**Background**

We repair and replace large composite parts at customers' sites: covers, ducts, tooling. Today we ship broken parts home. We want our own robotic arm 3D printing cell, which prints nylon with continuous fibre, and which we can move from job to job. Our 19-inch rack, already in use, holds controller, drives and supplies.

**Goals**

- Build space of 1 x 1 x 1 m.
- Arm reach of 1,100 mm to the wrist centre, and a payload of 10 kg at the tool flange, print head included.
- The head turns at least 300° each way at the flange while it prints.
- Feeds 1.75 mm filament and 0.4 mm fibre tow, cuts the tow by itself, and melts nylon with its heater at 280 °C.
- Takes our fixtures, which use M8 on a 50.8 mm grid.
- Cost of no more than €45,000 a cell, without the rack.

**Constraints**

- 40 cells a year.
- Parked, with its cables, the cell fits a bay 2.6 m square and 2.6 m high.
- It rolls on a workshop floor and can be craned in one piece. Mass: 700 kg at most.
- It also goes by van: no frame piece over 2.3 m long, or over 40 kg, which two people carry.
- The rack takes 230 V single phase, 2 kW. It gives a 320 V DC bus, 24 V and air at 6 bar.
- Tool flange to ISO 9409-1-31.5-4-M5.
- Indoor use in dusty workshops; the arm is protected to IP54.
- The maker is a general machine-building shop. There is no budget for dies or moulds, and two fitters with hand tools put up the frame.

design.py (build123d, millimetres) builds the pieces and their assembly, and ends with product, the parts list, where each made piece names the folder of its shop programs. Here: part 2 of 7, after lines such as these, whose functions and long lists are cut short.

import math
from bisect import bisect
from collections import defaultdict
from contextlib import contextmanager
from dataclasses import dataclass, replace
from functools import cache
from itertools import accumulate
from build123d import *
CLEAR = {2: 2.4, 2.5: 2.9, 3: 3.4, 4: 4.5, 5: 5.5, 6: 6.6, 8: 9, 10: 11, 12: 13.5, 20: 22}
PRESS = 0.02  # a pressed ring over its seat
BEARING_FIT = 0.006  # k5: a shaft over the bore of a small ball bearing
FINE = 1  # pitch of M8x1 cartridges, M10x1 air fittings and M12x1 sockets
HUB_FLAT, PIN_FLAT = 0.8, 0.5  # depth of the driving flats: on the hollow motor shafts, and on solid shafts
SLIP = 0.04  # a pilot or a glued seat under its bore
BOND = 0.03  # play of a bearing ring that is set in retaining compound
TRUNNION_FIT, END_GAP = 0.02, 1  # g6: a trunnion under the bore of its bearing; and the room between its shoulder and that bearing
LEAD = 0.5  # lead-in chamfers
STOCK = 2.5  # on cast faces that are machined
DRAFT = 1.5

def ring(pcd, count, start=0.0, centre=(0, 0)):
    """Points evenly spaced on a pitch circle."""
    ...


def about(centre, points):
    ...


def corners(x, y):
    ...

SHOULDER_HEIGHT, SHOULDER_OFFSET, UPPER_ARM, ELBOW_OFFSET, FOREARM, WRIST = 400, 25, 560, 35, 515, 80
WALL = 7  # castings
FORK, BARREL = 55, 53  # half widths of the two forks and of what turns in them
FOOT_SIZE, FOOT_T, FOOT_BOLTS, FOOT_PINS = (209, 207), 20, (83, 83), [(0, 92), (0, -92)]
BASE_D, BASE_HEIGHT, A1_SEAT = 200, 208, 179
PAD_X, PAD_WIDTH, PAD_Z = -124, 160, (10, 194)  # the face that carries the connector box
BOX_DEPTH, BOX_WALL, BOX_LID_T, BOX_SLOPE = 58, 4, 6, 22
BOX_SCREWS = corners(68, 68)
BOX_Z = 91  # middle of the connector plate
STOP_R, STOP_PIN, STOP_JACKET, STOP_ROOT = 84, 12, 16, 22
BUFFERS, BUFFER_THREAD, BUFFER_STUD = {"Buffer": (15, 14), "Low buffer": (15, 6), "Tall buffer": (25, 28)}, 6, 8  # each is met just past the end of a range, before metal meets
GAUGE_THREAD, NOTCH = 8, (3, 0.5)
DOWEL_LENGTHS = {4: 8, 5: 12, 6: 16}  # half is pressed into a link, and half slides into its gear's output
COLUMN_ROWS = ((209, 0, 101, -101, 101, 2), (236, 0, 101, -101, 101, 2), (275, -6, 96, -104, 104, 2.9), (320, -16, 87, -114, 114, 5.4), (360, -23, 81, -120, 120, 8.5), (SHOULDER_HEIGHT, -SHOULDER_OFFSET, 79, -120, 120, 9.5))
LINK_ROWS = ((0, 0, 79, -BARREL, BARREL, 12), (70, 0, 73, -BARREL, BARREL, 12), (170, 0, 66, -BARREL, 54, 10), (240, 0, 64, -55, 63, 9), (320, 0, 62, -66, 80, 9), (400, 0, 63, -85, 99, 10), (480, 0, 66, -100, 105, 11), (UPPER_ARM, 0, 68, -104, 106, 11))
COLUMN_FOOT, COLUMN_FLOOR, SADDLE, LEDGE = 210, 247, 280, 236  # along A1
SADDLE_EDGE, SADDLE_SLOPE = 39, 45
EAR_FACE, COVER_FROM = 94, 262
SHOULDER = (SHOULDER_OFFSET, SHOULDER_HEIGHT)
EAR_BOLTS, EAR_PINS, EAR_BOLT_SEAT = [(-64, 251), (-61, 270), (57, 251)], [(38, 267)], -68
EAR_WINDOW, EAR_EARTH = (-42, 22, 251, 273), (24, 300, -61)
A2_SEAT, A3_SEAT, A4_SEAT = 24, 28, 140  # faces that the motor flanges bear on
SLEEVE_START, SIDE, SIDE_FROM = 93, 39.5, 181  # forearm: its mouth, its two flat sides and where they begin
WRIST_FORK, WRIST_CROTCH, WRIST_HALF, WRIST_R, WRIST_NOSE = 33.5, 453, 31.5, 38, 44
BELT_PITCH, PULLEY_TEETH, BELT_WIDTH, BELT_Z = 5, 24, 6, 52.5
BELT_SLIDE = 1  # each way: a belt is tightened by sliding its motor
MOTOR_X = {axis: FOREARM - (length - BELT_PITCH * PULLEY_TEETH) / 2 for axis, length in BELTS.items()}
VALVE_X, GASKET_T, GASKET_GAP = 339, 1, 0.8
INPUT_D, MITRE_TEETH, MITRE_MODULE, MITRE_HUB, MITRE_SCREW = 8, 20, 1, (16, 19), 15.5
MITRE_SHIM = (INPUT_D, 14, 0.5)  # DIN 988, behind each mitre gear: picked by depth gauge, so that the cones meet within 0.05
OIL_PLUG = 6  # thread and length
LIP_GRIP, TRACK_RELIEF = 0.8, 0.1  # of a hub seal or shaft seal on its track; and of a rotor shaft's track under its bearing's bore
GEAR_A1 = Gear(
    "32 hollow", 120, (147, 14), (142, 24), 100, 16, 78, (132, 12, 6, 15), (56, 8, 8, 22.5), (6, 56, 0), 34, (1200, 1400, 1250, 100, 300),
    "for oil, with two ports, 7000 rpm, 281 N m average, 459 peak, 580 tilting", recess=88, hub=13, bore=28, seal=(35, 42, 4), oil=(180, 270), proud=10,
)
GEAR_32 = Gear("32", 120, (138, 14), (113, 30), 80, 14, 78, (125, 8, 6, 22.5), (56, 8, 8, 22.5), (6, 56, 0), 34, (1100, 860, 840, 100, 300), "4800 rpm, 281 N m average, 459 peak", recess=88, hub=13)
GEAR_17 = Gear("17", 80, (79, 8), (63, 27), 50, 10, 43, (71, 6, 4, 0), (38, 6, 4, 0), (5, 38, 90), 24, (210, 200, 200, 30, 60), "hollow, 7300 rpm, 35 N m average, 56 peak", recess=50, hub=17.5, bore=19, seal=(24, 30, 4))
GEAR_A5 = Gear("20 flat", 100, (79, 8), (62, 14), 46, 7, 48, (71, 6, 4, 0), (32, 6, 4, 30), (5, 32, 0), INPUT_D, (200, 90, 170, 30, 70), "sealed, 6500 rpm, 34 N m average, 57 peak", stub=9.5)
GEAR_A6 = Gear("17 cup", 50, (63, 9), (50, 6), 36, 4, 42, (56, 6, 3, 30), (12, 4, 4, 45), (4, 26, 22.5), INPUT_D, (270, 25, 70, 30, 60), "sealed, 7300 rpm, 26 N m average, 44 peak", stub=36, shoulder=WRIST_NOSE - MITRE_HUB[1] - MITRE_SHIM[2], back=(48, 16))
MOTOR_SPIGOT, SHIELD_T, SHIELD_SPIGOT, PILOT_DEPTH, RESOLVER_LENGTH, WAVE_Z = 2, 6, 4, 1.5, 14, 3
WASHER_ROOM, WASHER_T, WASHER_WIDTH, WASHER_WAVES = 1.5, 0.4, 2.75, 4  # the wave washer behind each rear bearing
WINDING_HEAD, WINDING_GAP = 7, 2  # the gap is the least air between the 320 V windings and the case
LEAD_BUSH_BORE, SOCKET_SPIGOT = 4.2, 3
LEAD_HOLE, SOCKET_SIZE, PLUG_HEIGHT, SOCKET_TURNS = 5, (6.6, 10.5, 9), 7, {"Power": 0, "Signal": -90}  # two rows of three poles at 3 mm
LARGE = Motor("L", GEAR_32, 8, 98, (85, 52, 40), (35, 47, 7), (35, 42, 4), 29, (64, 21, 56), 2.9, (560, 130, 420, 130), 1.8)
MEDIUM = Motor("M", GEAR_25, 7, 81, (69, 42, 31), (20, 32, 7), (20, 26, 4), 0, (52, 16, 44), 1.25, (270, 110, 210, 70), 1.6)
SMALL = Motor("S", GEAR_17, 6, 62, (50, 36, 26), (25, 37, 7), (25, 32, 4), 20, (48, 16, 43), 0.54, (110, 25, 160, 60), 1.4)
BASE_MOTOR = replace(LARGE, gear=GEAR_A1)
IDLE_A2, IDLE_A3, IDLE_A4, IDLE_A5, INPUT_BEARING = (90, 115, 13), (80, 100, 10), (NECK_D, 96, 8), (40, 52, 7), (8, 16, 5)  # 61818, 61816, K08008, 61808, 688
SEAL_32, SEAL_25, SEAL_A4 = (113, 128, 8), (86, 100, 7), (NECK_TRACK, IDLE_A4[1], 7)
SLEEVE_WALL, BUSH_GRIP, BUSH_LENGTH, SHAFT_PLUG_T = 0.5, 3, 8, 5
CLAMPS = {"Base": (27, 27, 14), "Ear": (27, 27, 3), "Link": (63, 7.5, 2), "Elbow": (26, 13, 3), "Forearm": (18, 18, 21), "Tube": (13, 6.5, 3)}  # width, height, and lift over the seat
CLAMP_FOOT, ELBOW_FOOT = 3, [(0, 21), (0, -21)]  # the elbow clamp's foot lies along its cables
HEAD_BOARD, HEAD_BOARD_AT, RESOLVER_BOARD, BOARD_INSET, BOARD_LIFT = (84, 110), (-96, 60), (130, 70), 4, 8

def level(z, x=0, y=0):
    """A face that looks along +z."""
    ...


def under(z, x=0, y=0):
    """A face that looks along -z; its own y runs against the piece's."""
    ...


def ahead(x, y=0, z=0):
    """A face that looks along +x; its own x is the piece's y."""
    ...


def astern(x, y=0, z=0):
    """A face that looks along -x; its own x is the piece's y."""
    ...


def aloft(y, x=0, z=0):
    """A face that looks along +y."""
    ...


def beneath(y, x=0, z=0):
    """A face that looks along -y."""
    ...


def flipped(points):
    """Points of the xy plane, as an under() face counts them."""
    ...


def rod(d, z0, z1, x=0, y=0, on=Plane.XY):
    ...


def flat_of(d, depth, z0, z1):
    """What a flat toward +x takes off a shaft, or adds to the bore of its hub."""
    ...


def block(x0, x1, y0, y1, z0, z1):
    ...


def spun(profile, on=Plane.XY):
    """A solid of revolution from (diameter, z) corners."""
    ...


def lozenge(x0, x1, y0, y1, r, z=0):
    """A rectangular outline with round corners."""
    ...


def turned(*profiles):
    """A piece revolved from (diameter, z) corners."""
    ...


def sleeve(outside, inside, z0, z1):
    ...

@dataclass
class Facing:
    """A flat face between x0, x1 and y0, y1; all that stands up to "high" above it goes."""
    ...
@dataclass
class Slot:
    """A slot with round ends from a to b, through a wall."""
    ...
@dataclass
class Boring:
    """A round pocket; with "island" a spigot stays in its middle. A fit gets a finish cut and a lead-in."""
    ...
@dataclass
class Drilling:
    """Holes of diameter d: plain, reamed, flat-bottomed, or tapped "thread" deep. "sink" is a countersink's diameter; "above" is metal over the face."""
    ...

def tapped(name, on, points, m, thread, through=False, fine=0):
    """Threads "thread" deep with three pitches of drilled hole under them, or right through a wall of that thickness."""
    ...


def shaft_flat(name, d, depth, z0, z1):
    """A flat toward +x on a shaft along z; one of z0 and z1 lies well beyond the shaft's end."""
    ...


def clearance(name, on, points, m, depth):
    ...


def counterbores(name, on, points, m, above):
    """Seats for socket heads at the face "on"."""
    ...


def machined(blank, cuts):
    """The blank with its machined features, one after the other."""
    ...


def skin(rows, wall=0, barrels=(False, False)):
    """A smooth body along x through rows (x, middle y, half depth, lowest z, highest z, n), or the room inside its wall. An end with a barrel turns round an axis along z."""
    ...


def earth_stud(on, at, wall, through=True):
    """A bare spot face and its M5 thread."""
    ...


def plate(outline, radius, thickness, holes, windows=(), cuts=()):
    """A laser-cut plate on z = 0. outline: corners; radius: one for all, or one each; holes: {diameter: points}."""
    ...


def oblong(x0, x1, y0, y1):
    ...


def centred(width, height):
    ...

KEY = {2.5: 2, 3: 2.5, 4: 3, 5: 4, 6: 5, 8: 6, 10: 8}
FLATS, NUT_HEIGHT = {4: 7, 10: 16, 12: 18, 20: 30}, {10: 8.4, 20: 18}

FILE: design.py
def make_sunk_screw(m, length):
    """ISO 10642."""
    with BuildPart() as screw:
        add(spun([(0, -length), (m, -length), (m, -0.62 * m), (2.24 * m, 0), (0, 0)]))
        with BuildSketch():
            RegularPolygon(KEY.get(m - 1, 2) / 2, 6, major_radius=False)
        extrude(amount=-0.4 * m, mode=Mode.SUBTRACT)
    return screw.part


def make_set_screw(m, length):
    """ISO 4026."""
    with BuildPart() as screw:
        add(spun([(0, -length), (0.7 * m, -length), (m, 0.15 * m - length), (m, 0), (0, 0)]))
        with BuildSketch():
            RegularPolygon(m / 4, 6, major_radius=False)
        extrude(amount=-0.4 * m, mode=Mode.SUBTRACT)
    return screw.part


def make_bolt(m, length):
    """ISO 4017."""
    with BuildPart() as bolt:
        with BuildSketch():
            RegularPolygon(FLATS[m] / 2, 6, major_radius=False)
        extrude(amount=0.64 * m)
        add(rod(m, -length, 0))
    return bolt.part


def make_hexagon(m, height):
    """A nut to ISO 4032, or a spacer that is tapped through."""
    with BuildPart() as nut:
        with BuildSketch():
            RegularPolygon(FLATS[m] / 2, 6, major_radius=False)
            Circle(m / 2, mode=Mode.SUBTRACT)
        extrude(amount=height)
    return nut.part


def make_lock_nut(m):
    """ISO 7040, with a nylon insert."""
    with BuildPart() as nut:
        add(make_hexagon(m, NUT_HEIGHT[m]))
        add(spun([(m, NUT_HEIGHT[m]), (1.5 * m, NUT_HEIGHT[m]), (1.28 * m, NUT_HEIGHT[m] + 3), (m, NUT_HEIGHT[m] + 3)]))
    return nut.part


def make_ring(inside, outside, width):
    return turned(sleeve(outside, inside, 0, width))


def make_dowel(d, length):
    """ISO 2338 m6."""
    size = d + (0.01 if d > 3 else BEARING_FIT)
    return turned([(0, 0), (0.8 * d, 0), (size, 0.1 * d), (size, length - 0.1 * d), (0.8 * d, length), (0, length)])


def make_diamond_pin(d, length):
    """Its upper half is relieved along y, so that it only stops its hole from moving along x."""
    with BuildPart() as diamond:
        add(make_dowel(d, length))
        with BuildSketch(level(length / 2)):
            Circle(d)
            Polygon((0.65 * d, 0), (0, 0.45 * d), (-0.65 * d, 0), (0, -0.45 * d), align=None, mode=Mode.SUBTRACT)
        extrude(amount=length / 2, mode=Mode.SUBTRACT)
    return diamond.part


def ball_track(size, play=0):
    """The inner ring's outside with its deep groove, from z = 0 up."""
    bore, outside, width = size
    d, groove = bore + 0.32 * (outside - bore) + play, 0.08 * (outside - bore)
    return [(d, 0.3 * width + play), (d - groove, 0.4 * width + play), (d - groove, 0.6 * width - play), (d, 0.7 * width - play)]


def make_inner_ring(size):
    (bore, _, width), track, edge = size, ball_track(size), 0.25
    return turned([(bore + 2 * edge, 0), (track[0][0], 0), *track, (track[0][0], width), (bore + 2 * edge, width), (bore, width - edge), (bore, edge)])


def make_outer_ring(size):
    """With the balls, which run in the inner ring's groove, and their shields."""
    (bore, outside, width), balls = size, ball_track(size, 0.06)
    inner, race = balls[0][0], outside - 0.3 * (outside - bore)
    rim = [(race, 0.3), (race, 0), (outside - 0.5, 0), (outside, 0.25), (outside, width - 0.25), (outside - 0.5, width), (race, width), (race, width - 0.3)]
    return turned([(inner, 0.3), *rim, (inner, width - 0.3), *balls[::-1]])


def make_shaft_seal(size, grip=0):
    """With "grip" its lip is drawn free, that much smaller than its track."""
    shaft, outside, width = size
    section = [(0.15, 0), (1, 0), (1, 1), (0.8, 1), (0.8, 0.22), (0.35, 0.22), (0.2, 0.85), (-grip / (outside - shaft), 0.7)]
    return turned([(shaft + (outside - shaft) * across, width * along) for across, along in section])


def make_buffer(name):
    (d, high), m = BUFFERS[name], BUFFER_THREAD
    return turned([(0, -BUFFER_STUD), (m, -BUFFER_STUD), (m, 0), (d, 0), (d, high - 2), (d - 3, high), (0, high)])


def make_stop_pin():
    """A hardened dowel whose upper part has a urethane jacket."""
    with BuildPart() as stop:
        add(make_dowel(STOP_PIN, STOP_ROOT + 10))
        add(rod(STOP_JACKET, STOP_ROOT, STOP_ROOT + BASE_HEIGHT - STOP_FLOOR))
    return stop.part


def make_spacer(m, d, length, stud=0):
    """A round spacer, tapped at the top; below it is tapped too, or has a stud."""
    depth = min(3 * m, length - 1)
    foot = [(0, -stud), (m, -stud), (m, 0)] if stud else [(0, depth), (m, depth), (m, 0)]
    return turned([*foot, (d, 0), (d, length), (m, length), (m, length - depth), (0, length - depth)] if stud or length > 6 * m else sleeve(d, m, 0, length))


# ---------------------------------------------------------------- drives


def with_holes(profile, d, points, counterbore=0):
    """A ring with holes right through it; counterbore is their depth at z = 0, or minus their depth at the top."""
    with BuildPart() as piece:
        add(turned(profile))
        low, high = min(z for _, z in profile), max(z for _, z in profile)
        add([rod(d, low, high, *p) for p in points], mode=Mode.SUBTRACT)
        if counterbore:
            span = (0, counterbore) if counterbore > 0 else (high + counterbore, high)
            add([rod(1.6 * d + 0.3, *span, *p) for p in points], mode=Mode.SUBTRACT)
    return piece.part


def shaped(profile, added=(), removed=()):
    """A turned part with the flat of a D-shaped bore added, or a flat or a set screw's hole removed."""
    with BuildPart() as piece:
        add(turned(profile))
        for solid in added:
            add(solid)
        for solid in removed:
            add(solid, mode=Mode.SUBTRACT)
    return piece.part


def set_screw_hole(d, z):
    """M3, toward +x through a hub of that diameter."""
    return rod(3, 0, d / 2, on=ahead(0, 0, z))


def teeth_from(gear):
    """z at which the circular spline's teeth begin: past its recess, or past the wall that bears its own input shaft."""
    return max(1.5, 0.3 * gear.back[1]) - gear.back[1] if gear.stub else MOTOR_SPIGOT + 0.5


def make_circular_spline(gear):
    (d, t), (pilot, back), teeth, z = gear.flange, gear.back, gear.cup + 0.4, teeth_from(gear)
    bore = gear.recess or gear.shaft + 0.06
    rear = [(pilot - SLIP, -back), (pilot - SLIP, 0)] if back else []
    return with_holes([(teeth, t), (teeth, z), (bore, z), (bore, -back), *rear, (d, 0), (d, t)], CLEAR[gear.bolts[2]], gear.ring(), {GEAR_A5: 4.2, GEAR_A6: -4}.get(gear, 0))


def raceway(gear):
    return gear.output + 0.55 * ((gear.bolts[0] - 12 if gear.bolted_through_nose else gear.nose[0]) - gear.output)


def make_output_outer_ring(gear):
    d, start, end = gear.nose[0] - SLIP * bool(gear.stub), gear.flange[1], gear.nose_end
    profile = [(gear.cup + 3, start), (d, start), (d, end), (raceway(gear) + 0.06, end), (raceway(gear) + 0.06, end - gear.race - 0.2), (gear.cup + 3, end - gear.race - 0.2)]
    return with_holes(profile, CLEAR[gear.bolts[2]], gear.ring()) if gear.bolted_through_nose else turned(profile)


def make_output_inner_ring(gear):
    start, d, bore, dowel = gear.cup_end, gear.output - SLIP, gear.bore and gear.bore + 0.2, gear.dowel[0]
    profile = [(bore, start), (raceway(gear), start), (raceway(gear), gear.nose_end), (d, gear.nose_end), (d, gear.face - LEAD), (d - 2 * LEAD, gear.face), (bore, gear.face)]
    cuts = [Drilling("dowel", level(gear.face), gear.dowel_at, dowel + PRESS, DOWEL_LENGTHS[dowel] / 2 + 0.5, flat=True)]
    if gear.seal:
        cuts += [Boring("seal seat", under(start), gear.seal[1], gear.seal_floor - start), Boring("room for the wave generator's nose", under(start), gear.seal[0] + 2, gear.seal_floor + 1 - start)]
    if gear.oil:
        cuts += [Drilling("oil ports", level(gear.face), gear.oil_ports, OIL_PLUG, gear.face - start + 1, thread=OIL_PLUG + 2)]
    return machined(with_holes(profile, gear.output_bolts[2], gear.ring(output=True)), cuts)


def make_flexspline(gear):
    start, end = teeth_from(gear) + 0.5, gear.cup_end
    hole = gear.seal[0] + 2 if gear.seal else 0
    profile = [(gear.cup - 2, start), (gear.cup, start), (gear.cup, end), (hole, end), (hole, end - 1.5), (gear.cup - 2, end - 1.5)]
    return shaped(profile, removed=[rod(OIL_PLUG - 1, end - 2, end, *p) for p in gear.oil_ports])


def make_wave_generator(gear):
    d, t, hub = gear.cup - 2.4, gear.flange[1], gear.hub + 0.5
    if gear.stub:
        shaft, z = gear.shaft - SLIP, teeth_from(gear) + 1
        collar = [(shaft, -gear.shoulder), (shaft + 4, -gear.shoulder), (shaft + 4, -gear.back[1] - 0.5), (shaft, -gear.back[1] - 0.5)] if gear.shoulder else []
        return shaped([(0, -gear.stub), (shaft, -gear.stub), *collar, (shaft, z), (d, z), (d, z + t - 3), (0, z + t - 3)], removed=[flat_of(gear.shaft, PIN_FLAT, -gear.stub, 9 - gear.stub + 2 * (gear is GEAR_A6))])
    mouth = [(gear.shaft + 10, hub)]
    if gear.seal:
        track, tip = gear.seal[0], gear.seal_floor + 0.5
        mouth = [(gear.shaft + 10, hub + 3), (track, hub + 3), (track, tip - 1), (track - 1, tip), (gear.bore + 1, tip), (gear.bore + 1, hub)]
    return shaped([(gear.shaft, WAVE_Z), (d, WAVE_Z), (d, t - 1), (gear.shaft + 10, t - 1), *mouth, (gear.shaft, hub)], [flat_of(gear.shaft, HUB_FLAT, WAVE_Z, hub)])


def sleeve_ends(motor):
    return motor.tail - BUSH_GRIP, motor.gear.face + BUSH_GRIP


def make_cable_sleeve(motor):
    """Turns with the output, and keeps the harness off the fast shaft; it stays dry, and no seal runs on it. It is bonded while a shim centres its tail in that shaft."""
    start, end = sleeve_ends(motor)
    return make_ring(motor.gear.bore - 2 * SLEEVE_WALL, motor.gear.bore, end - start)


def make_sleeve_bush(d):
    """A bell mouth over the cut end of a cable sleeve, which lies at z = 0."""
    bore, high = d - 2 * SLEEVE_WALL, BUSH_LENGTH - BUSH_GRIP
    with BuildPart() as bush:
        add(turned([(d - PRESS, -BUSH_GRIP), (d + 6, -BUSH_GRIP), (d + 6, high), (bore, high), (bore, 0), (d - PRESS, 0)]))
        fillet(bush.edges().group_by(Axis.Z)[-1].sort_by(SortBy.RADIUS)[0], 3)
    return bush.part


def housing_profile(m):
    """The stator stops on its lamination stack; the seal's seat is the front bearing's shoulder."""
    d, spigot, body, seat, step = m.gear.flange[0], m.gear.recess - SLIP, m.body - SLIP, m.bearing[1] + BOND, m.stator[0] - 2
    outside = [(spigot - 1, MOTOR_SPIGOT), (spigot, MOTOR_SPIGOT - 0.5), (spigot, 0), (d - 1, 0), (d, -0.5), (d, -m.flange_t), (body, -m.flange_t), (body, m.end + 1), (body - 2, m.end)]
    rear = [(m.stator[0] + 1, m.end), (m.stator[0], m.end + 0.5), (m.stator[0], m.stack[0]), (step, m.stack[0]), (step, m.floor), (seat + 1, m.floor), (seat, m.floor + 0.5), (seat, m.front)]
    return outside + rear + [(m.seal[1], m.front), (m.seal[1], MOTOR_SPIGOT - 0.5), (m.seal[1] + 1, MOTOR_SPIGOT)]


SLIDING_SCREWS = [(x, y) for x, y in GEAR_17.ring() if abs(y) > 1]


def housing_cuts(m):
    slotted = SLIDING_SCREWS * (m is SMALL)
    return [
        clearance("flange screws", level(0), [p for p in m.gear.ring() if p not in slotted], m.gear.bolts[2], m.flange_t),
        *(Slot("slot for tightening the belt", level(0), (x - BELT_SLIDE, y), (x + BELT_SLIDE, y), CLEAR[4], m.flange_t + 0.3, cutter=3) for x, y in slotted),
        tapped("shield screws", under(m.end), m.shield_ring, 3, 8),
        *[Slot("lead way", under(m.end), (m.stator[0] / 2 - 2, 0), (m.lead_r, 0), LEAD_HOLE, SHIELD_SPIGOT + 6, cutter=4)] * (m is SMALL),
    ]


def make_motor_housing(m):
    return machined(turned(housing_profile(m)), housing_cuts(m))


def shield_profile(m):
    """The rear bearing slides in its seat, on a wave washer. A recess in its back centres the brake."""
    spigot, seat, top = m.stator[0] - SLIP, m.bearing[1] + BOND, m.end + SHIELD_SPIGOT
    lip = m.bearing[0] + 5
    outside = [(spigot - 1, top), (spigot, top - 0.5), (spigot, m.end), (m.body - 0.2, m.end), (m.body - 0.2, m.rim + 0.3), (m.body - 0.8, m.rim)]
    recess = [(m.brake[0] + 0.6, m.rim), (m.brake[0], m.rim + 0.3), (m.brake[0], m.back)]
    return outside + recess + [(lip, m.back), (lip, m.washer), (seat, m.washer), (seat, top - 0.5), (seat + 1, top)]


def shield_cuts(m):
    return [
        clearance("shield screws", under(m.rim), m.shield_ring, 3, m.end - m.rim),
        tapped("brake screws", under(m.back), flipped(m.brake_ring), 3, SHIELD_T + SHIELD_SPIGOT, through=True),
        Drilling("lead hole", under(m.rim), [(m.lead_r, 0)], LEAD_HOLE, m.end - m.rim + SHIELD_SPIGOT + 0.5, flat=True),
        Drilling("signal socket's seat", under(m.rim), flipped(ring(2 * m.lead_r, 1, SOCKET_TURNS["Signal"])), LEAD_HOLE, 4, flat=True),
    ]


def make_end_shield(m):
    return machined(turned(shield_profile(m)), shield_cuts(m))


def washer_sizes(m):
    return m.bearing[1] - 0.5, m.bearing[1] - 0.5 - 2 * WASHER_WIDTH


def make_wave_washer(m):
    """Preloads both bearings with 80 N, and takes up the scatter and growth of case and shaft; drawn 0.2 into the ring that it presses."""
    count, rise = 8 * WASHER_WAVES, WASHER_ROOM + 0.2 - WASHER_T
    rims = [Edge.make_spline([Vector(*p, rise * math.sin(k * math.pi / 8) ** 2) for k, p in enumerate(ring(d, count))], periodic=True) for d in washer_sizes(m)]
    with BuildPart() as washer:
        add(Solid.extrude(Face.make_surface_from_curves(*rims), (0, 0, WASHER_T)))
    return washer.part


def shaft_rounds(m):
    """What is ground, as diameter, from and to: the hardened track of the DIN 3760 seal, which the front bearing passes untouched, and both bearing seats."""
    (d, _, width), rear = m.bearing, m.end + SHIELD_SPIGOT
    return [(d - TRACK_RELIEF, m.front, MOTOR_SPIGOT), (d + PRESS / 2, m.front - width, m.front), (d + PRESS / 2, rear - width - 0.5, rear)]


def shaft_profile(m, stock=0):
    d, width = m.bearing[0], m.bearing[2]
    track, seat, _ = (size + stock for size, *_ in shaft_rounds(m))
    end, middle, rear = d - 1 - SLIP, d + 3 - SLIP, m.end + SHIELD_SPIGOT
    front = [(end - 1, m.stub), (end, m.stub - 0.5), (end, WAVE_Z - 0.2), (track, MOTOR_SPIGOT), (track, m.front + 0.3), (seat, m.front), (seat, m.front - width), (middle, m.front - width)]
    back = [(middle, rear), (seat, rear), (seat, rear - width - 0.5), (end, rear - width - 1), (end, m.tail + 1.5), (end - 1, m.tail + 1)]
    return front + back + [(m.bore, m.tail + 1), (m.bore, m.stub)]


def shaft_cuts(m):
    """The flats drive the hubs, and their ends are the hubs' stops."""
    d = m.bearing[0] - 1
    return [shaft_flat("flat for wave generator or pulley", d, HUB_FLAT + SLIP / 2, WAVE_Z, m.stub + 15), shaft_flat("flat for brake and resolver", d, HUB_FLAT + SLIP / 2, m.tail - 15, m.back - 0.5)]


def make_rotor_shaft(m):
    return machined(turned(shaft_profile(m)), shaft_cuts(m))


def make_stator(m):
    (d, bore, _), (nose, tail), (front, rear) = m.stator, m.windings, m.stack
    heads = d - 2 - 2 * WINDING_GAP
    return turned([(bore + 1, nose), (heads, nose), (heads, front), (d - SLIP, front), (d - SLIP, rear), (heads, rear), (heads, tail), (bore + 1, tail), (bore, rear), (bore, front)])


def make_rotor(m):
    return turned(sleeve(m.stator[1] - 1, m.bearing[0] + 3, m.stack[1] - 1, m.stack[0] + 1))


def make_brake_body(m):
    """A recess in its back centres the resolver."""
    (d, length, pcd), bore, z = m.brake, m.bearing[0] + 5, m.back
    recess = [(pcd - 6.5, z - length), (pcd - 6.5, z - length + PILOT_DEPTH), (bore, z - length + PILOT_DEPTH)]
    return with_holes([(bore, z), (d - PRESS, z), (d - PRESS, z - length), *recess, (bore, z - 5.2), (pcd - 5, z - 5.2), (pcd - 5, z - 2), (bore, z - 2)], CLEAR[3], m.brake_ring)


def make_brake_disc(m):
    bore, d, z = m.bearing[0] - 1, m.brake[2] - 6, m.back
    profile = [(bore, z - 0.5), (bore + 5, z - 0.5), (bore + 5, z - 2.1), (d, z - 2.1), (d, z - 5.1), (bore + 5, z - 5.1), (bore + 5, z - 10), (bore, z - 10)]
    return shaped(profile, [flat_of(bore, HUB_FLAT, z - 10, z - 0.5)])


def make_resolver_stator(m):
    (d, length, pcd), bore, z = m.brake, m.bearing[0] + 6, m.back - m.brake[1]
    spigot = [(bore, z + PILOT_DEPTH - 0.2), (pcd - 6.5 - PRESS, z + PILOT_DEPTH - 0.2), (pcd - 6.5 - PRESS, z)]
    return with_holes([*spigot, (d, z), (d, z - 3), (pcd - 6.5, z - 3), (pcd - 6.5, m.tail), (bore, m.tail)], CLEAR[3], m.brake_ring)


def make_resolver_rotor(m):
    bore, ends = m.bearing[0] - 1, (m.tail + 2, m.tail + RESOLVER_LENGTH - 1)
    return shaped(sleeve(bore + 6.4, bore, *ends), [flat_of(bore, HUB_FLAT, *ends)])


def plug_nose(kind):
    """Keyed by a cut corner, which is another for power than for signal."""
    (width, length, high), side = SOCKET_SIZE, 1 if kind == "Power" else -1
    x, y = width / 2 - 0.6, side * (length / 2 - 0.6)
    return Solid.extrude(Face(Wire.make_polygon([(-x, -y, 3), (x, -y, 3), (x, y - side * 1.5, 3), (x - 1.5, y, 3), (-x, y, 3)])), (0, 0, high - 3))


def make_shield_socket(kind):
    """Its spigot is potted in the end shield."""
    with BuildPart() as socket:
        with BuildSketch():
            RectangleRounded(*SOCKET_SIZE[:2], 1.5)
        extrude(amount=SOCKET_SIZE[2])
        add(rod(LEAD_HOLE - SLIP, -SOCKET_SPIGOT, 0))
        add(plug_nose(kind), mode=Mode.SUBTRACT)
    return socket.part


def make_lead_bush():
    """Lines the end shield's hole from the power socket to the windings."""
    return turned(sleeve(LEAD_HOLE - SLIP, LEAD_BUSH_BORE, -PILOT_DEPTH - SHIELD_T - SHIELD_SPIGOT - 0.5, -SOCKET_SPIGOT))


def make_shield_plug(kind):
    with BuildPart() as plug:
        with BuildSketch(level(SOCKET_SIZE[2])):
            RectangleRounded(*SOCKET_SIZE[:2], 1.5)
        extrude(amount=PLUG_HEIGHT)
        add(plug_nose(kind))
    return plug.part


def clamp_screws(size):
    return [(side * (size[0] / 2 + 5.5), 0) for side in (1, -1)]


def make_cable_clamp(size, hole=CLEAR[3], screws=None):
    """A lined loop along y, on a foot with two screws."""
    (width, height, lift), screws = size, screws or clamp_screws(size)
    with BuildPart() as clamp:
        with BuildSketch():
            SlotCenterPoint((0, 0), screws[0], 9)
            with Locations(*screws):
                Circle(hole / 2, mode=Mode.SUBTRACT)
        extrude(amount=CLAMP_FOOT)
        with BuildSketch(Plane.XZ):
            Rectangle(0.6 * width, lift + height / 2, align=(Align.CENTER, Align.MIN))
            with Locations((0, lift + height / 2)):
                RectangleRounded(width + 3, height + 3, height / 2 + 1)
        extrude(amount=4.5, both=True)
        with BuildSketch(beneath(0, 0, lift + height / 2)):
            RectangleRounded(width, height, height / 2 - 0.5)
        extrude(amount=5, both=True, mode=Mode.SUBTRACT)
    return clamp.part


def make_gauge_cartridge():
    """The mastering gauge screws on in place of its cap, and follows the notch in the next link by a feeler, which is drawn back."""
    with BuildPart() as cartridge:
        with BuildSketch():
            RegularPolygon(5, 6)
        extrude(amount=3)
        add(spun([(0, -5), (GAUGE_THREAD, -5), (GAUGE_THREAD, 9), (GAUGE_THREAD - 2, 10), (0, 10)]))
    return cartridge.part


PULLEY_D = PULLEY_TEETH * BELT_PITCH / math.pi - 1.14  # HTD 5M, over the teeth


def make_pulley(bore, flanges=()):
    """Only the motor's has flanges, so that the belt comes off the other sideways."""
    half = BELT_WIDTH / 2 + 0.5
    with BuildPart() as pulley:
        with BuildSketch():
            Circle(PULLEY_D / 2)
            with PolarLocations(PULLEY_D / 2 - 0.6, PULLEY_TEETH):
                Circle(1.55, mode=Mode.SUBTRACT)
        extrude(amount=half, both=True)
        for side in flanges:
            add(rod(PULLEY_D + 5, side * half, side * (half + 1)))
        Cylinder(bore / 2, 2 * half + 2, mode=Mode.SUBTRACT)
        add(set_screw_hole(PULLEY_D, 0), mode=Mode.SUBTRACT)
    return pulley.part


def make_belt(axis):
    """Its back; the teeth lie in the pulleys' grooves."""
    centres = FOREARM - MOTOR_X[axis]
    with BuildPart() as belt:
        with BuildSketch():
            with Locations((-centres / 2, 0)):
                SlotCenterToCenter(centres, PULLEY_D + 3.4)
                SlotCenterToCenter(centres, PULLEY_D + 0.02, mode=Mode.SUBTRACT)
        extrude(amount=BELT_WIDTH / 2, both=True)
    return belt.part


def make_mitre_gear():
    """Straight bevel gear; its apex is the origin and its hub lies toward +z."""
    r, m = MITRE_TEETH * MITRE_MODULE / 2, MITRE_MODULE
    flank = [(-1.2 * m, 0.95 * m), (0, 0.7 * m), (0.5 * m, 0.5 * m), (0.9 * m, 0.28 * m)]  # height over the pitch cone, half thickness
    heel = [Vector(r + h / math.sqrt(2), side * w, r - h / math.sqrt(2)) for side in (1, -1) for h, w in flank[::side]]
    tooth = Solid.make_loft([Wire.make_polygon([p * k for p in heel]) for k in (1, 0.72)], ruled=True)
    root, rise = 2 * (r - 0.8 * m), r + 0.8 * m
    with BuildPart() as gear:
        add(spun([(INPUT_D, 0.72 * rise), (0.72 * root, 0.72 * rise), (root, rise), (MITRE_HUB[0], rise + 1.2), MITRE_HUB, (INPUT_D, MITRE_HUB[1])]))
        with PolarLocations(0, MITRE_TEETH):
            add(tooth)
        add(set_screw_hole(MITRE_HUB[0], MITRE_SCREW), mode=Mode.SUBTRACT)
    return gear.part


# The input sleeve carries the A6 pinion and is the wrist's second trunnion. z = 0 lies on the forearm's side, +z points outward.
SLEEVE_FLANGE, SLEEVE_T, SLEEVE_PILOT, SLEEVE_NOSE = 64, 6, 44, -17.5
SLEEVE_SHOULDER, SLEEVE_FLOOR = WRIST_HALF + END_GAP - SIDE, SLEEVE_T - 2.5
SLEEVE_SCREWS = ring(56, 4)

INPUT_SLEEVE_PROFILE = [
    (IDLE_A5[0] - 1, SLEEVE_NOSE), (IDLE_A5[0] - TRUNNION_FIT, SLEEVE_NOSE + 0.5), (IDLE_A5[0] - TRUNNION_FIT, SLEEVE_SHOULDER), (SLEEVE_PILOT - 1, SLEEVE_SHOULDER), (SLEEVE_PILOT - SLIP, SLEEVE_SHOULDER + 0.5), (SLEEVE_PILOT - SLIP, 0),
    (SLEEVE_FLANGE, 0), (SLEEVE_FLANGE, SLEEVE_T - 0.5), (SLEEVE_FLANGE - 1, SLEEVE_T),
    (13.6, SLEEVE_T), (13.6, SLEEVE_FLOOR), (INPUT_BEARING[1] + BOND, SLEEVE_FLOOR), (INPUT_BEARING[1] + BOND, SLEEVE_NOSE + 0.5), (INPUT_BEARING[1] + 1, SLEEVE_NOSE),
]
INPUT_SLEEVE_CUTS = [clearance("sleeve screws", level(SLEEVE_T), SLEEVE_SCREWS, 4, SLEEVE_T)]
PINION_ENDS, PINION_COLLAR = (8 - SIDE, BELT_Z + 4.5 - SIDE), (SLEEVE_NOSE + INPUT_BEARING[2] + 0.5, SLEEVE_FLOOR - INPUT_BEARING[2])

MITRE_SPACER = (INPUT_D + 0.1, 10.5, SIDE + PINION_COLLAR[0] - INPUT_BEARING[2] - MITRE_HUB[1] - MITRE_SHIM[2])  # carries the teeth's thrust to the bearing's inner ring


def pinion_end(end, collar, side):
    """From the axis at one end: the hub's seat, the bearing's seat and shoulder, and the collar, which clears the outer ring."""
    seat = collar + side * (INPUT_BEARING[2] + 0.5)
    return [(0, end), (INPUT_D - 1, end), (INPUT_D - SLIP, end - side * 0.5), (INPUT_D - SLIP, seat + side * 0.5), (INPUT_D + BEARING_FIT, seat), (INPUT_D + BEARING_FIT, collar), (10, collar), (10, collar - side * 0.3), (15, collar - side * 0.3)]


PINION_SHAFT_PROFILE = pinion_end(PINION_ENDS[1], PINION_COLLAR[1], 1) + pinion_end(PINION_ENDS[0], PINION_COLLAR[0], -1)[::-1]
PINION_SHAFT_CUTS = [
    shaft_flat("flat for the pulley", INPUT_D, PIN_FLAT, PINION_ENDS[1] - 9, PINION_ENDS[1] + 15),
    shaft_flat("flat for the mitre gear", INPUT_D, PIN_FLAT, PINION_ENDS[0] - 15, PINION_ENDS[0] + 11),
]


def make_input_sleeve():
    return machined(turned(INPUT_SLEEVE_PROFILE), INPUT_SLEEVE_CUTS)


def make_pinion_shaft():
    return machined(turned(PINION_SHAFT_PROFILE), PINION_SHAFT_CUTS)


# ---------------------------------------------------------------- arm: base (z along A1, the connector box toward -x)


def cone(d, z0, z1, x=0, y=0, draft=DRAFT):
    """A boss or a core print that narrows from d at z0 toward z1."""
    tip = d / 2 - abs(z1 - z0) * math.tan(math.radians(draft))
    return Solid.make_cone(d / 2, tip, abs(z1 - z0), Plane((x, y, z0), x_dir=(1, 0, 0), z_dir=(0, 0, math.copysign(1, z1 - z0))))


def drafted(x0, x1, y0, y1, r, *levels, draft=DRAFT):
    """A block with round corners that has these sizes at the level nearest z = 0, and narrows away from it."""
    nearest = min(map(abs, levels))
    leans = [(abs(z) - nearest) * math.tan(math.radians(draft)) for z in levels]
    return Solid.make_loft([lozenge(x0 + s, x1 - s, y0 + s, y1 - s, r, z) for z, s in zip(levels, leans)], ruled=True)


def seats(name, on, gear, depth, seal=(), bearing=0, neck=0):
    """In the link that a gear drives: room for its seal and a bearing behind that, for a neck that reaches that deep, for its nose, and the pilot and dowel of its output. "on" is the link's face, depth the output's."""
    mouth, dowel = seal[2] + bearing if seal else 0, gear.dowel[0]
    nose = neck or mouth
    return [
        *([Boring(f"{name} seal seat", on, tight(seal[1]) if bearing else seal[1], mouth, fit=True)] if seal else []),
        *([Boring(f"{name} neck room", on.offset(-mouth), seal[1] - 6, neck - mouth)] if neck else []),
        Boring(f"{name} nose room", on.offset(-nose), gear.nose[0] + 4, depth - 3 - nose),
        Boring(f"{name} output pilot", on.offset(3 - depth), gear.output, 3, fit=True, cutter=16),
        Drilling(f"{name} dowel", on.offset(-depth), flipped(gear.dowel_at), dowel, DOWEL_LENGTHS[dowel] / 2 + 1.5, ream=True),
    ]


def tight(d):
    """The seat of a steel ring in aluminium that keeps its grip 45 K warmer."""
    return d - round(d / 1900, 2)


def gauge_seat(name, on, at, wall, above=0):
    """The thread of a gauge cartridge, under a spot face if metal stands "above" it."""
    return [Drilling(f"{name} gauge seat", on.offset(above), [at], 14, above, flat=True)] * bool(above) + [tapped(f"{name} gauge cartridge", on, [at], GAUGE_THREAD, wall, through=True, fine=FINE)]


def notch(name, on, at):
    return Drilling(f"{name} mastering notch", on, [at], *NOTCH)


def buffer_threads(name, seats, wall, through=True):
    return [tapped(f"{name} buffer", seat, [(0, 0)], BUFFER_THREAD, wall, through) for _, seat in seats]


def mounting(name, on, motor, wall, recess=0):
    """A motor's pilot bore and threads in a wall of that thickness, under a recess."""
    gear = motor.gear
    return [Boring(f"{name} recess", on.offset(recess), gear.flange[0] + 2, recess)] * bool(recess) + [
        Boring(f"{name} motor pilot", on, motor.body, wall + 1, fit=True, through=True),
        tapped(f"{name} drive screws", on, gear.ring(), gear.bolts[2], wall, through=True),
    ]


def output_at(motor, seat):
    return seat + motor.flange_t + motor.gear.face


FLOOR_D, FLOOR_T, FLOOR_Z, FLOOR_SCREWS, FLOOR_CLAMP_Y = 172, 2, 7, ring(160, 4, 45), 48
STOP_FLOOR, BASE_DECK = 192, 161
PAD_WINDOW = (-36, 36, 30, 120)  # y0, y1, z0, z1
BOARD_POSTS = corners(RESOLVER_BOARD[0] / 2 - BOARD_INSET, RESOLVER_BOARD[1] / 2 - BOARD_INSET)
PAD, EARTH_AT, LUG_T, LOCK_T = astern(PAD_X, 0, BOX_Z), (-54, 48), 0.6, 0.4
A1_GAUGE = astern(2 - BASE_D / 2, 0, 201)  # its feeler rides over the column's stop dowel
BASE_CUTS = [
    Facing("foot", under(0), (-150, 125), (-125, 125)),
    Boring("floor recess", under(0), FLOOR_D + 1, FLOOR_Z),
    tapped("floor screws", under(FLOOR_Z), FLOOR_SCREWS, 4, 8),
    tapped("foot bolts", under(0), corners(*FOOT_BOLTS), 10, FOOT_T, through=True),
    Drilling("locating pins", under(0), FOOT_PINS, 8.02, 13, ream=True),
    Facing("top", level(BASE_HEIGHT), (-120, 120), (-120, 120)),
    Boring("stop room", level(BASE_HEIGHT), 2 * STOP_R + 18, BASE_HEIGHT - STOP_FLOOR),
    *mounting("A1", level(A1_SEAT), BASE_MOTOR, A1_SEAT - BASE_DECK, STOP_FLOOR - A1_SEAT),
    Drilling("stop pin", level(STOP_FLOOR), [(STOP_R, 0)], STOP_PIN, STOP_ROOT + 1.5, ream=True),
    *gauge_seat("A1", A1_GAUGE, (0, 0), 5, above=3),
    Facing("connector pad", PAD, (-100, 100), (-125, 115)),
    tapped("box screws", PAD, BOX_SCREWS, 5, 12.5),
    tapped("board posts", PAD, BOARD_POSTS, 3, 7),
    *earth_stud(PAD, EARTH_AT, 9, through=False),
]


@cache
def base_outside():
    with BuildPart() as base:
        add(spun([(0, -STOCK), (BASE_D + 6, -STOCK), (BASE_D - 2, BASE_HEIGHT + STOCK), (0, BASE_HEIGHT + STOCK)]))
        add(drafted(-FOOT_SIZE[0] / 2, FOOT_SIZE[0] / 2, -FOOT_SIZE[1] / 2, FOOT_SIZE[1] / 2, 18, -STOCK, FOOT_T))
        add(drafted(PAD_X - 5.5, 0, -PAD_WIDTH / 2 - 4, PAD_WIDTH / 2 + 4, 4, -STOCK, PAD_Z[1], draft=1.1))
    return base.part


@cache
def base_room():
    d = BASE_D - 2 * WALL
    with BuildPart() as room:
        add(spun([(0, -STOCK), (146, -STOCK), (146, 22), (d + 4, 28), (d - 1, BASE_DECK - 8), (d - 17, BASE_DECK), (0, BASE_DECK)]))
        add(Solid.extrude(Face(astern(PAD_X - 12) * lozenge(*PAD_WINDOW[:2], -PAD_WINDOW[3], -PAD_WINDOW[2], 10)), (80, 0, 0)))
        add(Solid.extrude(Face(lozenge(PAD_X + 16, -40, -PAD_WIDTH / 2 + 8, PAD_WIDTH / 2 - 8, 8, 34)), (0, 0, BASE_DECK - 38)))
    return room.part


def make_base():
    return machined(base_outside() - base_room(), BASE_CUTS)


FLOOR_CUTS = [tapped("harness clamp", level(FLOOR_T), [(0, FLOOR_CLAMP_Y + y) for y, _ in clamp_screws(CLAMPS["Base"])], 3, FLOOR_T, through=True)]


def make_base_floor(cuts=FLOOR_CUTS):
    with BuildPart() as floor:
        with BuildSketch():
            Circle(FLOOR_D / 2)
            with Locations(*FLOOR_SCREWS):
                Circle(CLEAR[4] / 2, mode=Mode.SUBTRACT)
        extrude(amount=FLOOR_T)
    return machined(floor.part, cuts)


def make_connector_box():
    """On the pad, z outward; -y points along A1."""
    w, y0, y1 = PAD_WIDTH / 2, BOX_Z - PAD_Z[1], BOX_Z - PAD_Z[0]
    levels = ((y0, GASKET_GAP), (y0 + 4, 24), (y0 + BOX_SLOPE, BOX_DEPTH - GASKET_GAP))  # a gasket lies at each end
    with BuildPart() as box:
        add(Solid.make_loft([lozenge(-w, w, y, y1, 10, z) for y, z in levels], ruled=True))
        inside = [lozenge(BOX_WALL - w, w - BOX_WALL, y + BOX_WALL + 1, y1 - BOX_WALL, 7, z) for y, z in levels]
        posts = [block(x - math.copysign(6, x), math.copysign(w, x), y - math.copysign(6, y), y + math.copysign(40, y), 0, BOX_DEPTH) for x, y in BOX_SCREWS]
        add(Solid.make_loft(inside, ruled=True).cut(*posts), mode=Mode.SUBTRACT)
        add([rod(CLEAR[5], 0, BOX_DEPTH, *p) for p in BOX_SCREWS], mode=Mode.SUBTRACT)
    return box.part


def gasket_on(face):
    """A flat gasket with the outline and the holes of that joint face."""
    with BuildPart() as gasket:
        extrude(face, amount=GASKET_T)
    return gasket.part


def make_box_gasket():
    """Between the base and the connector box."""
    return gasket_on(make_connector_box().faces().sort_by(Axis.Z)[0])


def make_lid_gasket():
    """Between the connector box and its plate."""
    return gasket_on(make_connector_box().faces().sort_by(Axis.Z)[-1])


# The motor connector has the heavy-duty size 16 B: a flange of 117 x 43 with screws at 103 x 32, over a window of 86 x 35
MOTOR_SOCKET, SOCKET_FLANGE, SOCKET_WINDOW, HOOD = (0, -20), (117, 43, 4), (86, 35), (93, 43, 72)
MOTOR_SOCKET_SCREWS, AIR_PORT, PLATE_EARTHS = about(MOTOR_SOCKET, corners(51.5, 16)), (46, -60), [(-54, 30), (-40, -58)]
ROUND_SOCKETS = {"data": (40, 52), "tool": (48, 18), "gauge": (-28, 22), "spare": (0, 60)}  # the last two take the mastering gauge and an outside contact
CONNECTOR_PLATE_CUTS = [
    tapped("motor socket", level(BOX_LID_T), MOTOR_SOCKET_SCREWS, 4, BOX_LID_T, through=True),
    tapped("round sockets", level(BOX_LID_T), list(ROUND_SOCKETS.values()), 12, BOX_LID_T, through=True, fine=FINE),
    tapped("air fitting", level(BOX_LID_T), [AIR_PORT], 10, BOX_LID_T, through=True, fine=FINE),
    *earth_stud(level(BOX_LID_T), PLATE_EARTHS[0], BOX_LID_T),
    *earth_stud(under(0), flipped(PLATE_EARTHS)[1], BOX_LID_T),
]


def make_connector_plate(cuts=CONNECTOR_PLATE_CUTS):
    w = PAD_WIDTH / 2
    return plate(oblong(-w, w, BOX_Z - PAD_Z[1] + BOX_SLOPE, BOX_Z - PAD_Z[0]), 10, BOX_LID_T, {CLEAR[5]: BOX_SCREWS}, [about(MOTOR_SOCKET, centred(*SOCKET_WINDOW))], cuts)


def socket_collar():
    return block(-SOCKET_WINDOW[0] / 2, SOCKET_WINDOW[0] / 2, -SOCKET_WINDOW[1] / 2, SOCKET_WINDOW[1] / 2, SOCKET_FLANGE[2], 16)


def make_motor_socket():
    """With its two locking levers, which are drawn shut."""
    with BuildPart() as socket:
        with BuildSketch():
            RectangleRounded(*SOCKET_FLANGE[:2], 5)
            with Locations(*((x - MOTOR_SOCKET[0], y - MOTOR_SOCKET[1]) for x, y in MOTOR_SOCKET_SCREWS)):
                Circle(CLEAR[4] / 2, mode=Mode.SUBTRACT)
        extrude(amount=SOCKET_FLANGE[2])
        with BuildSketch(Plane.XZ):
            for side in (1, -1):
                Polygon(*((side * (HOOD[0] / 2 + x), z) for x, z in ((1, 4), (6, 4), (6, 28), (14, 42), (11, 44), (1, 30))[::side]), align=None)
        extrude(amount=10, both=True)
        add([socket_collar(), block(1 - SOCKET_WINDOW[0] / 2, SOCKET_WINDOW[0] / 2 - 1, 0.5 - SOCKET_WINDOW[1] / 2, SOCKET_WINDOW[1] / 2 - 0.5, -12, 0)])
    return socket.part


HOOD_GLAND = Plane((0, 2, 46), x_dir=(1, 0, 0), z_dir=(0, 0.8, 0.6))


def make_motor_plug():
    """Die-cast hood with its cable gland toward +y."""
    with BuildPart() as hood:
        with BuildSketch(Plane.YZ):
            Polygon(*oblong(-HOOD[1] / 2, HOOD[1] / 2, SOCKET_FLANGE[2], HOOD[2]), align=None)
            fillet(vertices().group_by(Axis.Y)[-1], 18)
        extrude(amount=HOOD[0] / 2, both=True)
        fillet([e for e in hood.faces().filter_by(Axis.X).edges() if e.center().Z > 5], 6)
        add(spun([(0, 0), (32, 0), (32, 42), (28, 42), (28, 56), (21, 62), (0, 62)], HOOD_GLAND))
        add(socket_collar(), mode=Mode.SUBTRACT)
    return hood.part


def make_round_socket():
    """Push-pull socket with an M12x1 panel thread."""
    with BuildPart() as socket:
        add(spun([(7, -BOX_LID_T - 2), (12, -BOX_LID_T - 2), (12, 0), (14, 0), (14, 12), (17, 12), (17, 26), (14, 28), (7, 28)]))
        with BuildSketch():
            RegularPolygon(FLATS[12] / 2, 6, major_radius=False)
            Circle(6, mode=Mode.SUBTRACT)
        extrude(amount=5)
    return socket.part


def make_round_plug():
    return turned([(0, 28), (17, 28), (17, 14), (24, 14), (24, 38), (20, 40), (20, 66), (13, 76), (0, 76)])


def make_head_plug():
    return turned([(0, 28), (17, 28), (17, 14), (21, 14), (21, 36), (12, 46), (0, 46)])


def make_earth_lug(m):
    """Crimped ring terminal; its barrel points to -y."""
    with BuildPart() as lug:
        with BuildSketch():
            Circle(m - 0.1)
            Rectangle(0.7 * m, 2.6 * m, align=(Align.CENTER, Align.MAX))
            Circle(m / 2 + 0.15, mode=Mode.SUBTRACT)
        extrude(amount=LUG_T)
        add(rod(0.8 * m, 0, 1.3 * m, on=beneath(-1.3 * m, 0, 0.4 * m + 0.1)))
    return lug.part


def make_board(size):
    with BuildPart() as board:
        with BuildSketch():
            RectangleRounded(*size, 2)
            with GridLocations(size[0] - 2 * BOARD_INSET, size[1] - 2 * BOARD_INSET, 2, 2):
                Circle(1.6, mode=Mode.SUBTRACT)
        extrude(amount=1.6)
    return board.part


def make_resolver_board():
    return make_board(RESOLVER_BOARD)


def make_head_board():
    return make_board(HEAD_BOARD)


# ---------------------------------------------------------------- column (x forward, y along A1, z along A2)

COLUMN_COVER_SCREWS = [*(ring(124, 1, a, SHOULDER)[0] for a in (-20, 35, 90, 145, 200)), (78, 322), (-44, 322), (50, 281), (-37, 281)]
COLUMN_COVER_SEAT, SADDLE_CAP = EAR_FACE + GASKET_GAP + 3, (72, 7)
A1_OUTPUT, A2_OUTPUT, A3_OUTPUT, A4_OUTPUT = output_at(BASE_MOTOR, A1_SEAT), output_at(LARGE, A2_SEAT), output_at(MEDIUM, A3_SEAT), output_at(SMALL, A4_SEAT)


@cache
def column_skin(wall=0):
    return skin(COLUMN_ROWS, wall, (False, True)).rotate(Axis.Z, 90)


def column_gap(grown=0):
    """The room in which the link arm swings: the saddle falls away in front of the shoulder."""
    drop = (130 - SADDLE_EDGE) * math.tan(math.radians(SADDLE_SLOPE))
    outline = lambda z, s: Wire.make_polygon([(s - 130, SADDLE - grown + s, z), (SADDLE_EDGE - 0.37 * grown, SADDLE - grown + s, z), (130 - s, SADDLE - drop - 1.3 * grown + 2 * s, z), (130 - s, 510 - s, z), (s - 130, 510 - s, z)])
    half = FORK + 0.5 + grown
    return Solid.make_loft([outline(-half - STOCK, 1.5), outline(0, 0), outline(half, 1.5)], ruled=True)


def cover_face(side):
    return Facing("cover face", level(EAR_FACE) if side > 0 else under(-EAR_FACE), (-110, 130), sorted((side * (COVER_FROM - 0.5), side * 500)), high=30)


def under_cover(room, side):
    """The room of an ear with an upright mouth in the cover face, so that the rim has no feather edge."""
    rim = side * (EAR_FACE - 3)
    room = room.cut(block(-150, 150, 200, 520, rim, side * 150), block(-150, 150, 200, COVER_FROM + WALL, side * (EAR_FACE - WALL), side * 150))
    return room.fuse(*(Solid.extrude(f, (0, 0, side * 8)) for f in room.faces().filter_by(Plane.XY) if abs(f.center().Z - rim) < 0.01))


def ear_window(z0, z1):
    return Solid.extrude(Face(lozenge(*EAR_WINDOW, 8, z0)), (0, 0, z1 - z0))


SADDLE_FRONT = Plane((SADDLE_EDGE + 42, SADDLE + 1 - 42 * math.tan(math.radians(SADDLE_SLOPE)), 30), x_dir=(0, 0, 1), z_dir=(math.tan(math.radians(SADDLE_SLOPE)), 1, 0))
A2_BUFFERS = [("Tall buffer", aloft(SADDLE + 0.4, -70, 15)), ("Low buffer", SADDLE_FRONT)]
COLUMN_CUTS = [
    cover_face(1),
    tapped("cover screws", level(EAR_FACE), COLUMN_COVER_SCREWS, 4, 8.5),
    Facing("ear joint", under(-FORK), (-125, 125), (-300, -LEDGE), high=60),
    Facing("seal pad", under(FORK, *SHOULDER), (-82, 82), (-82, 82), high=STOCK + 1),
    *seats("A2", under(FORK, *SHOULDER), GEAR_32, A2_OUTPUT - FORK, SEAL_32),
    clearance("A2 output screws", level(EAR_FACE, *SHOULDER), GEAR_32.ring(output=True), 8, EAR_FACE - A2_OUTPUT),
    tapped("ear bolts", under(-FORK), flipped(EAR_BOLTS), 8, 19),
    Drilling("ear pin", under(-FORK), flipped(EAR_PINS), 6, 12, ream=True),
    Facing("foot", beneath(COLUMN_FOOT), (-125, 125), (-125, 125), high=20),
    *seats("A1", beneath(COLUMN_FOOT), GEAR_A1, A1_OUTPUT - COLUMN_FOOT),
    clearance("A1 output screws", beneath(A1_OUTPUT), GEAR_A1.ring(output=True), 8, COLUMN_FLOOR - A1_OUTPUT + 3),
    Drilling("way to the oil plugs", beneath(A1_OUTPUT), flipped(GEAR_A1.oil_ports), OIL_PLUG + 1.5, COLUMN_FLOOR - A1_OUTPUT + 3),
    Drilling("harness", beneath(A1_OUTPUT), [(0, 0)], GEAR_A1.bore + 7, COLUMN_FLOOR - A1_OUTPUT + 3, flat=True),
    Drilling("stop dowel", beneath(COLUMN_FOOT), [(-STOP_R, 0)], STOP_PIN, STOP_ROOT + 3.5, ream=True),
    Boring("cap seat and screw seats", aloft(SADDLE + 2), SADDLE_CAP[0], SADDLE + 2 - COLUMN_FLOOR),
    *buffer_threads("A2", A2_BUFFERS, WALL + 2),
]


@cache
def column_room():
    """Ahead of the saddle's top wall and the joint face, round the gear's hub and the bosses."""
    solid = [
        block(-150, 150, 200, COLUMN_FLOOR + STOCK, -150, 150),
        column_gap(WALL + 1),
        block(-150, 150, 200, 520, -150, 9 - FORK),
        rod(156, FORK - 5, 120, *SHOULDER),
        *(rod(24, -FORK, -28, *p) for p in EAR_BOLTS + EAR_PINS),
        *(rod(18, 58, 120, *p) for p in COLUMN_COVER_SCREWS[5:]),
    ]
    return under_cover(column_skin(WALL).cut(*solid), 1).fuse(ear_window(-FORK - 20, -30))


def column_clear():
    """What the link arm and the idle ear take of the skin; a pad stays for the A2 seal."""
    return column_gap().fuse(block(-150, 150, SADDLE, 520, -150, -30)) - cone(SEAL_32[1] + 16, FORK + 2, FORK - STOCK, *SHOULDER)


def make_column():
    return machined(column_skin() - column_clear() - column_room(), COLUMN_CUTS)


A2_GAUGE, EAR_CLAMP = (68, -55), (-8, 305)  # the cartridge's radius and angle
A2_GAUGE_AT, EAR_HUB = ring(2 * A2_GAUGE[0], 1, A2_GAUGE[1], SHOULDER)[0], -FORK - IDLE_A2[2] - 5
IDLE_EAR_CUTS = [
    Facing("joint face", level(-FORK), (-125, 125), (215, 500), high=20),
    Boring("bearing seat", level(-FORK, *SHOULDER), tight(IDLE_A2[1]), IDLE_A2[2], fit=True),
    Boring("harness way", level(-FORK - IDLE_A2[2], *SHOULDER), IDLE_A2[1] - 7, 7, through=True),
    clearance("ear bolts", level(-FORK), EAR_BOLTS, 8, -FORK - EAR_BOLT_SEAT),
    Drilling("ear pin", level(-FORK), EAR_PINS, 6.02, 12, ream=True),
    cover_face(-1),
    counterbores("ear bolt heads", under(EAR_BOLT_SEAT), flipped(EAR_BOLTS), 8, 30),
    tapped("cover screws", under(-EAR_FACE), flipped(COLUMN_COVER_SCREWS), 4, 8.5),
    tapped("earth stud", level(-FORK), [EAR_EARTH[:2]], 3, -FORK - EAR_EARTH[2] + 1, through=True),
    Drilling("seat of the earth lug", under(EAR_EARTH[2] - 4), flipped([EAR_EARTH[:2]]), 20, 4, flat=True),
    *gauge_seat("A2", under(EAR_HUB + 1), flipped([A2_GAUGE_AT])[0], -FORK - EAR_HUB - 1, above=2),
    tapped("harness clamp", level(-FORK), about(EAR_CLAMP, clamp_screws(CLAMPS["Ear"])), 3, WALL, through=True),
]


@cache
def idle_ear_outside():
    lean = 60 * math.tan(math.radians(DRAFT))
    with BuildPart() as keep:
        with BuildSketch(Plane.YZ):
            Polygon((LEDGE + 1, STOCK - FORK), (LEDGE + 1 + lean, STOCK - FORK - 60), (520, STOCK - FORK - 60), (520, STOCK - FORK), align=None)
        extrude(amount=150, both=True)
    return column_skin() & keep.part


@cache
def idle_ear_room():
    solid = [
        block(-150, 150, 200, 520, -FORK - WALL, 150),
        block(-150, 150, 200, LEDGE + 10, -150, 150),
        rod(156, EAR_HUB, -FORK, *SHOULDER),
        *(rod(28, -120, -FORK, *p) for p in EAR_BOLTS + EAR_PINS),
        *(rod(20, -120, -FORK, *p) for p in COLUMN_COVER_SCREWS),
    ]
    return under_cover(column_skin(WALL).cut(*solid), -1).fuse(ear_window(-FORK - 14, -FORK + 12))


def make_idle_ear():  # a piece of its own, so that the link arm can go in
    return machined(idle_ear_outside() - idle_ear_room(), IDLE_EAR_CUTS)


COVER_WALL, COVER_RECESS = 3.5, 12
COVER_FLANKS = (((49, COVER_FROM), (86, 300)), ((-62.5, 300), (-42, COVER_FROM)))  # the tail ends in a land, where the skin would run out to a knife edge


def beyond(on):
    """All that lies over the face "on" and past a drafted wall at its origin, toward its x."""
    with BuildPart() as keep:
        with BuildSketch(Plane(on.origin, x_dir=on.x_dir, z_dir=-on.y_dir)):
            Polygon((0, 0), (420, 0), (420, 40), (2, 40), align=None)
        extrude(amount=120, both=True)
    return keep.part


def over_ear(inset):
    return beyond(Plane((0, COVER_FROM + inset, EAR_FACE), x_dir=(0, 1, 0), z_dir=(0, 0, 1)))


@cache
def column_cover_outside():
    with BuildPart() as cover:
        add(column_skin() & over_ear(0))
        for start, end in COVER_FLANKS:
            inward = (Vector(end) - Vector(start)).rotate(Axis.Z, 90)
            cover_side = beyond(Plane((*start, EAR_FACE), x_dir=inward, z_dir=(0, 0, 1)))
            add(block(-150, 150, 200, max(start[1], end[1]), EAR_FACE, 150) - cover_side, mode=Mode.SUBTRACT)
    return cover.part


@cache
def column_cover_room():
    bosses = [rod(COVER_RECESS + 8, EAR_FACE - 1, EAR_FACE + 30, *p) for p in COLUMN_COVER_SCREWS]
    return (column_skin(COVER_WALL) & over_ear(2 * WALL + 20)).cut(*bosses).solids().sort_by(SortBy.VOLUME)[-1]


def column_cover_cuts(hand=1):
    screws = [(hand * x, y) for x, y in COLUMN_COVER_SCREWS]
    return [
        Facing("joint face", under(EAR_FACE + GASKET_GAP), (-130, 130), (-500, 20 - COVER_FROM), high=10),
        clearance("screws", under(EAR_FACE + GASKET_GAP), flipped(screws), 4, COLUMN_COVER_SEAT - EAR_FACE),
        Drilling("screw heads", level(COLUMN_COVER_SEAT + 24), screws, COVER_RECESS, 24, flat=True),
    ]


@cache
def make_column_cover():
    return machined(column_cover_outside() - column_cover_room(), column_cover_cuts())


def make_idle_cover():
    with BuildPart() as cover:
        add(mirror(make_column_cover(), Plane.YZ, mode=Mode.PRIVATE))
    return cover.part


def make_shoulder_gasket():
    """A closed band along the cover's whole rim, wide enough to take in all nine screws; its window clears the A2 screws and the harness. Turned over, it also fits the idle cover."""
    joint = (column_cover_outside() & block(-150, 150, 200, 520, EAR_FACE + GASKET_GAP, 150)).faces().filter_by(Plane.XY).sort_by(SortBy.AREA)[-1]
    low, high = EAR_FACE - 2, EAR_FACE + 2
    with BuildPart() as gasket:
        extrude(joint, amount=GASKET_T, dir=(0, 0, -1))
        add([rod(100, low, high, *SHOULDER), Solid.extrude(Face(lozenge(-24, 70, 300, SHOULDER_HEIGHT, 8, low)), (0, 0, high - low))], mode=Mode.SUBTRACT)
        add([rod(CLEAR[4], low, high, *p) for p in COLUMN_COVER_SCREWS], mode=Mode.SUBTRACT)
    return gasket.part


def make_end_cap(d, height):
    """Rubber-covered end cover, as on gearboxes."""
    return turned([(0, 0), (d, 0), (d, -height), (d - 4, -height), (d - 4, -1.5), (0, -1.5)])


# ---------------------------------------------------------------- link arm (x from A2 to A3, z along both; the gears look along +z)

A3 = (UPPER_ARM, 0)


def link_skin(wall=0):
    return skin(LINK_ROWS, wall, (True, True))
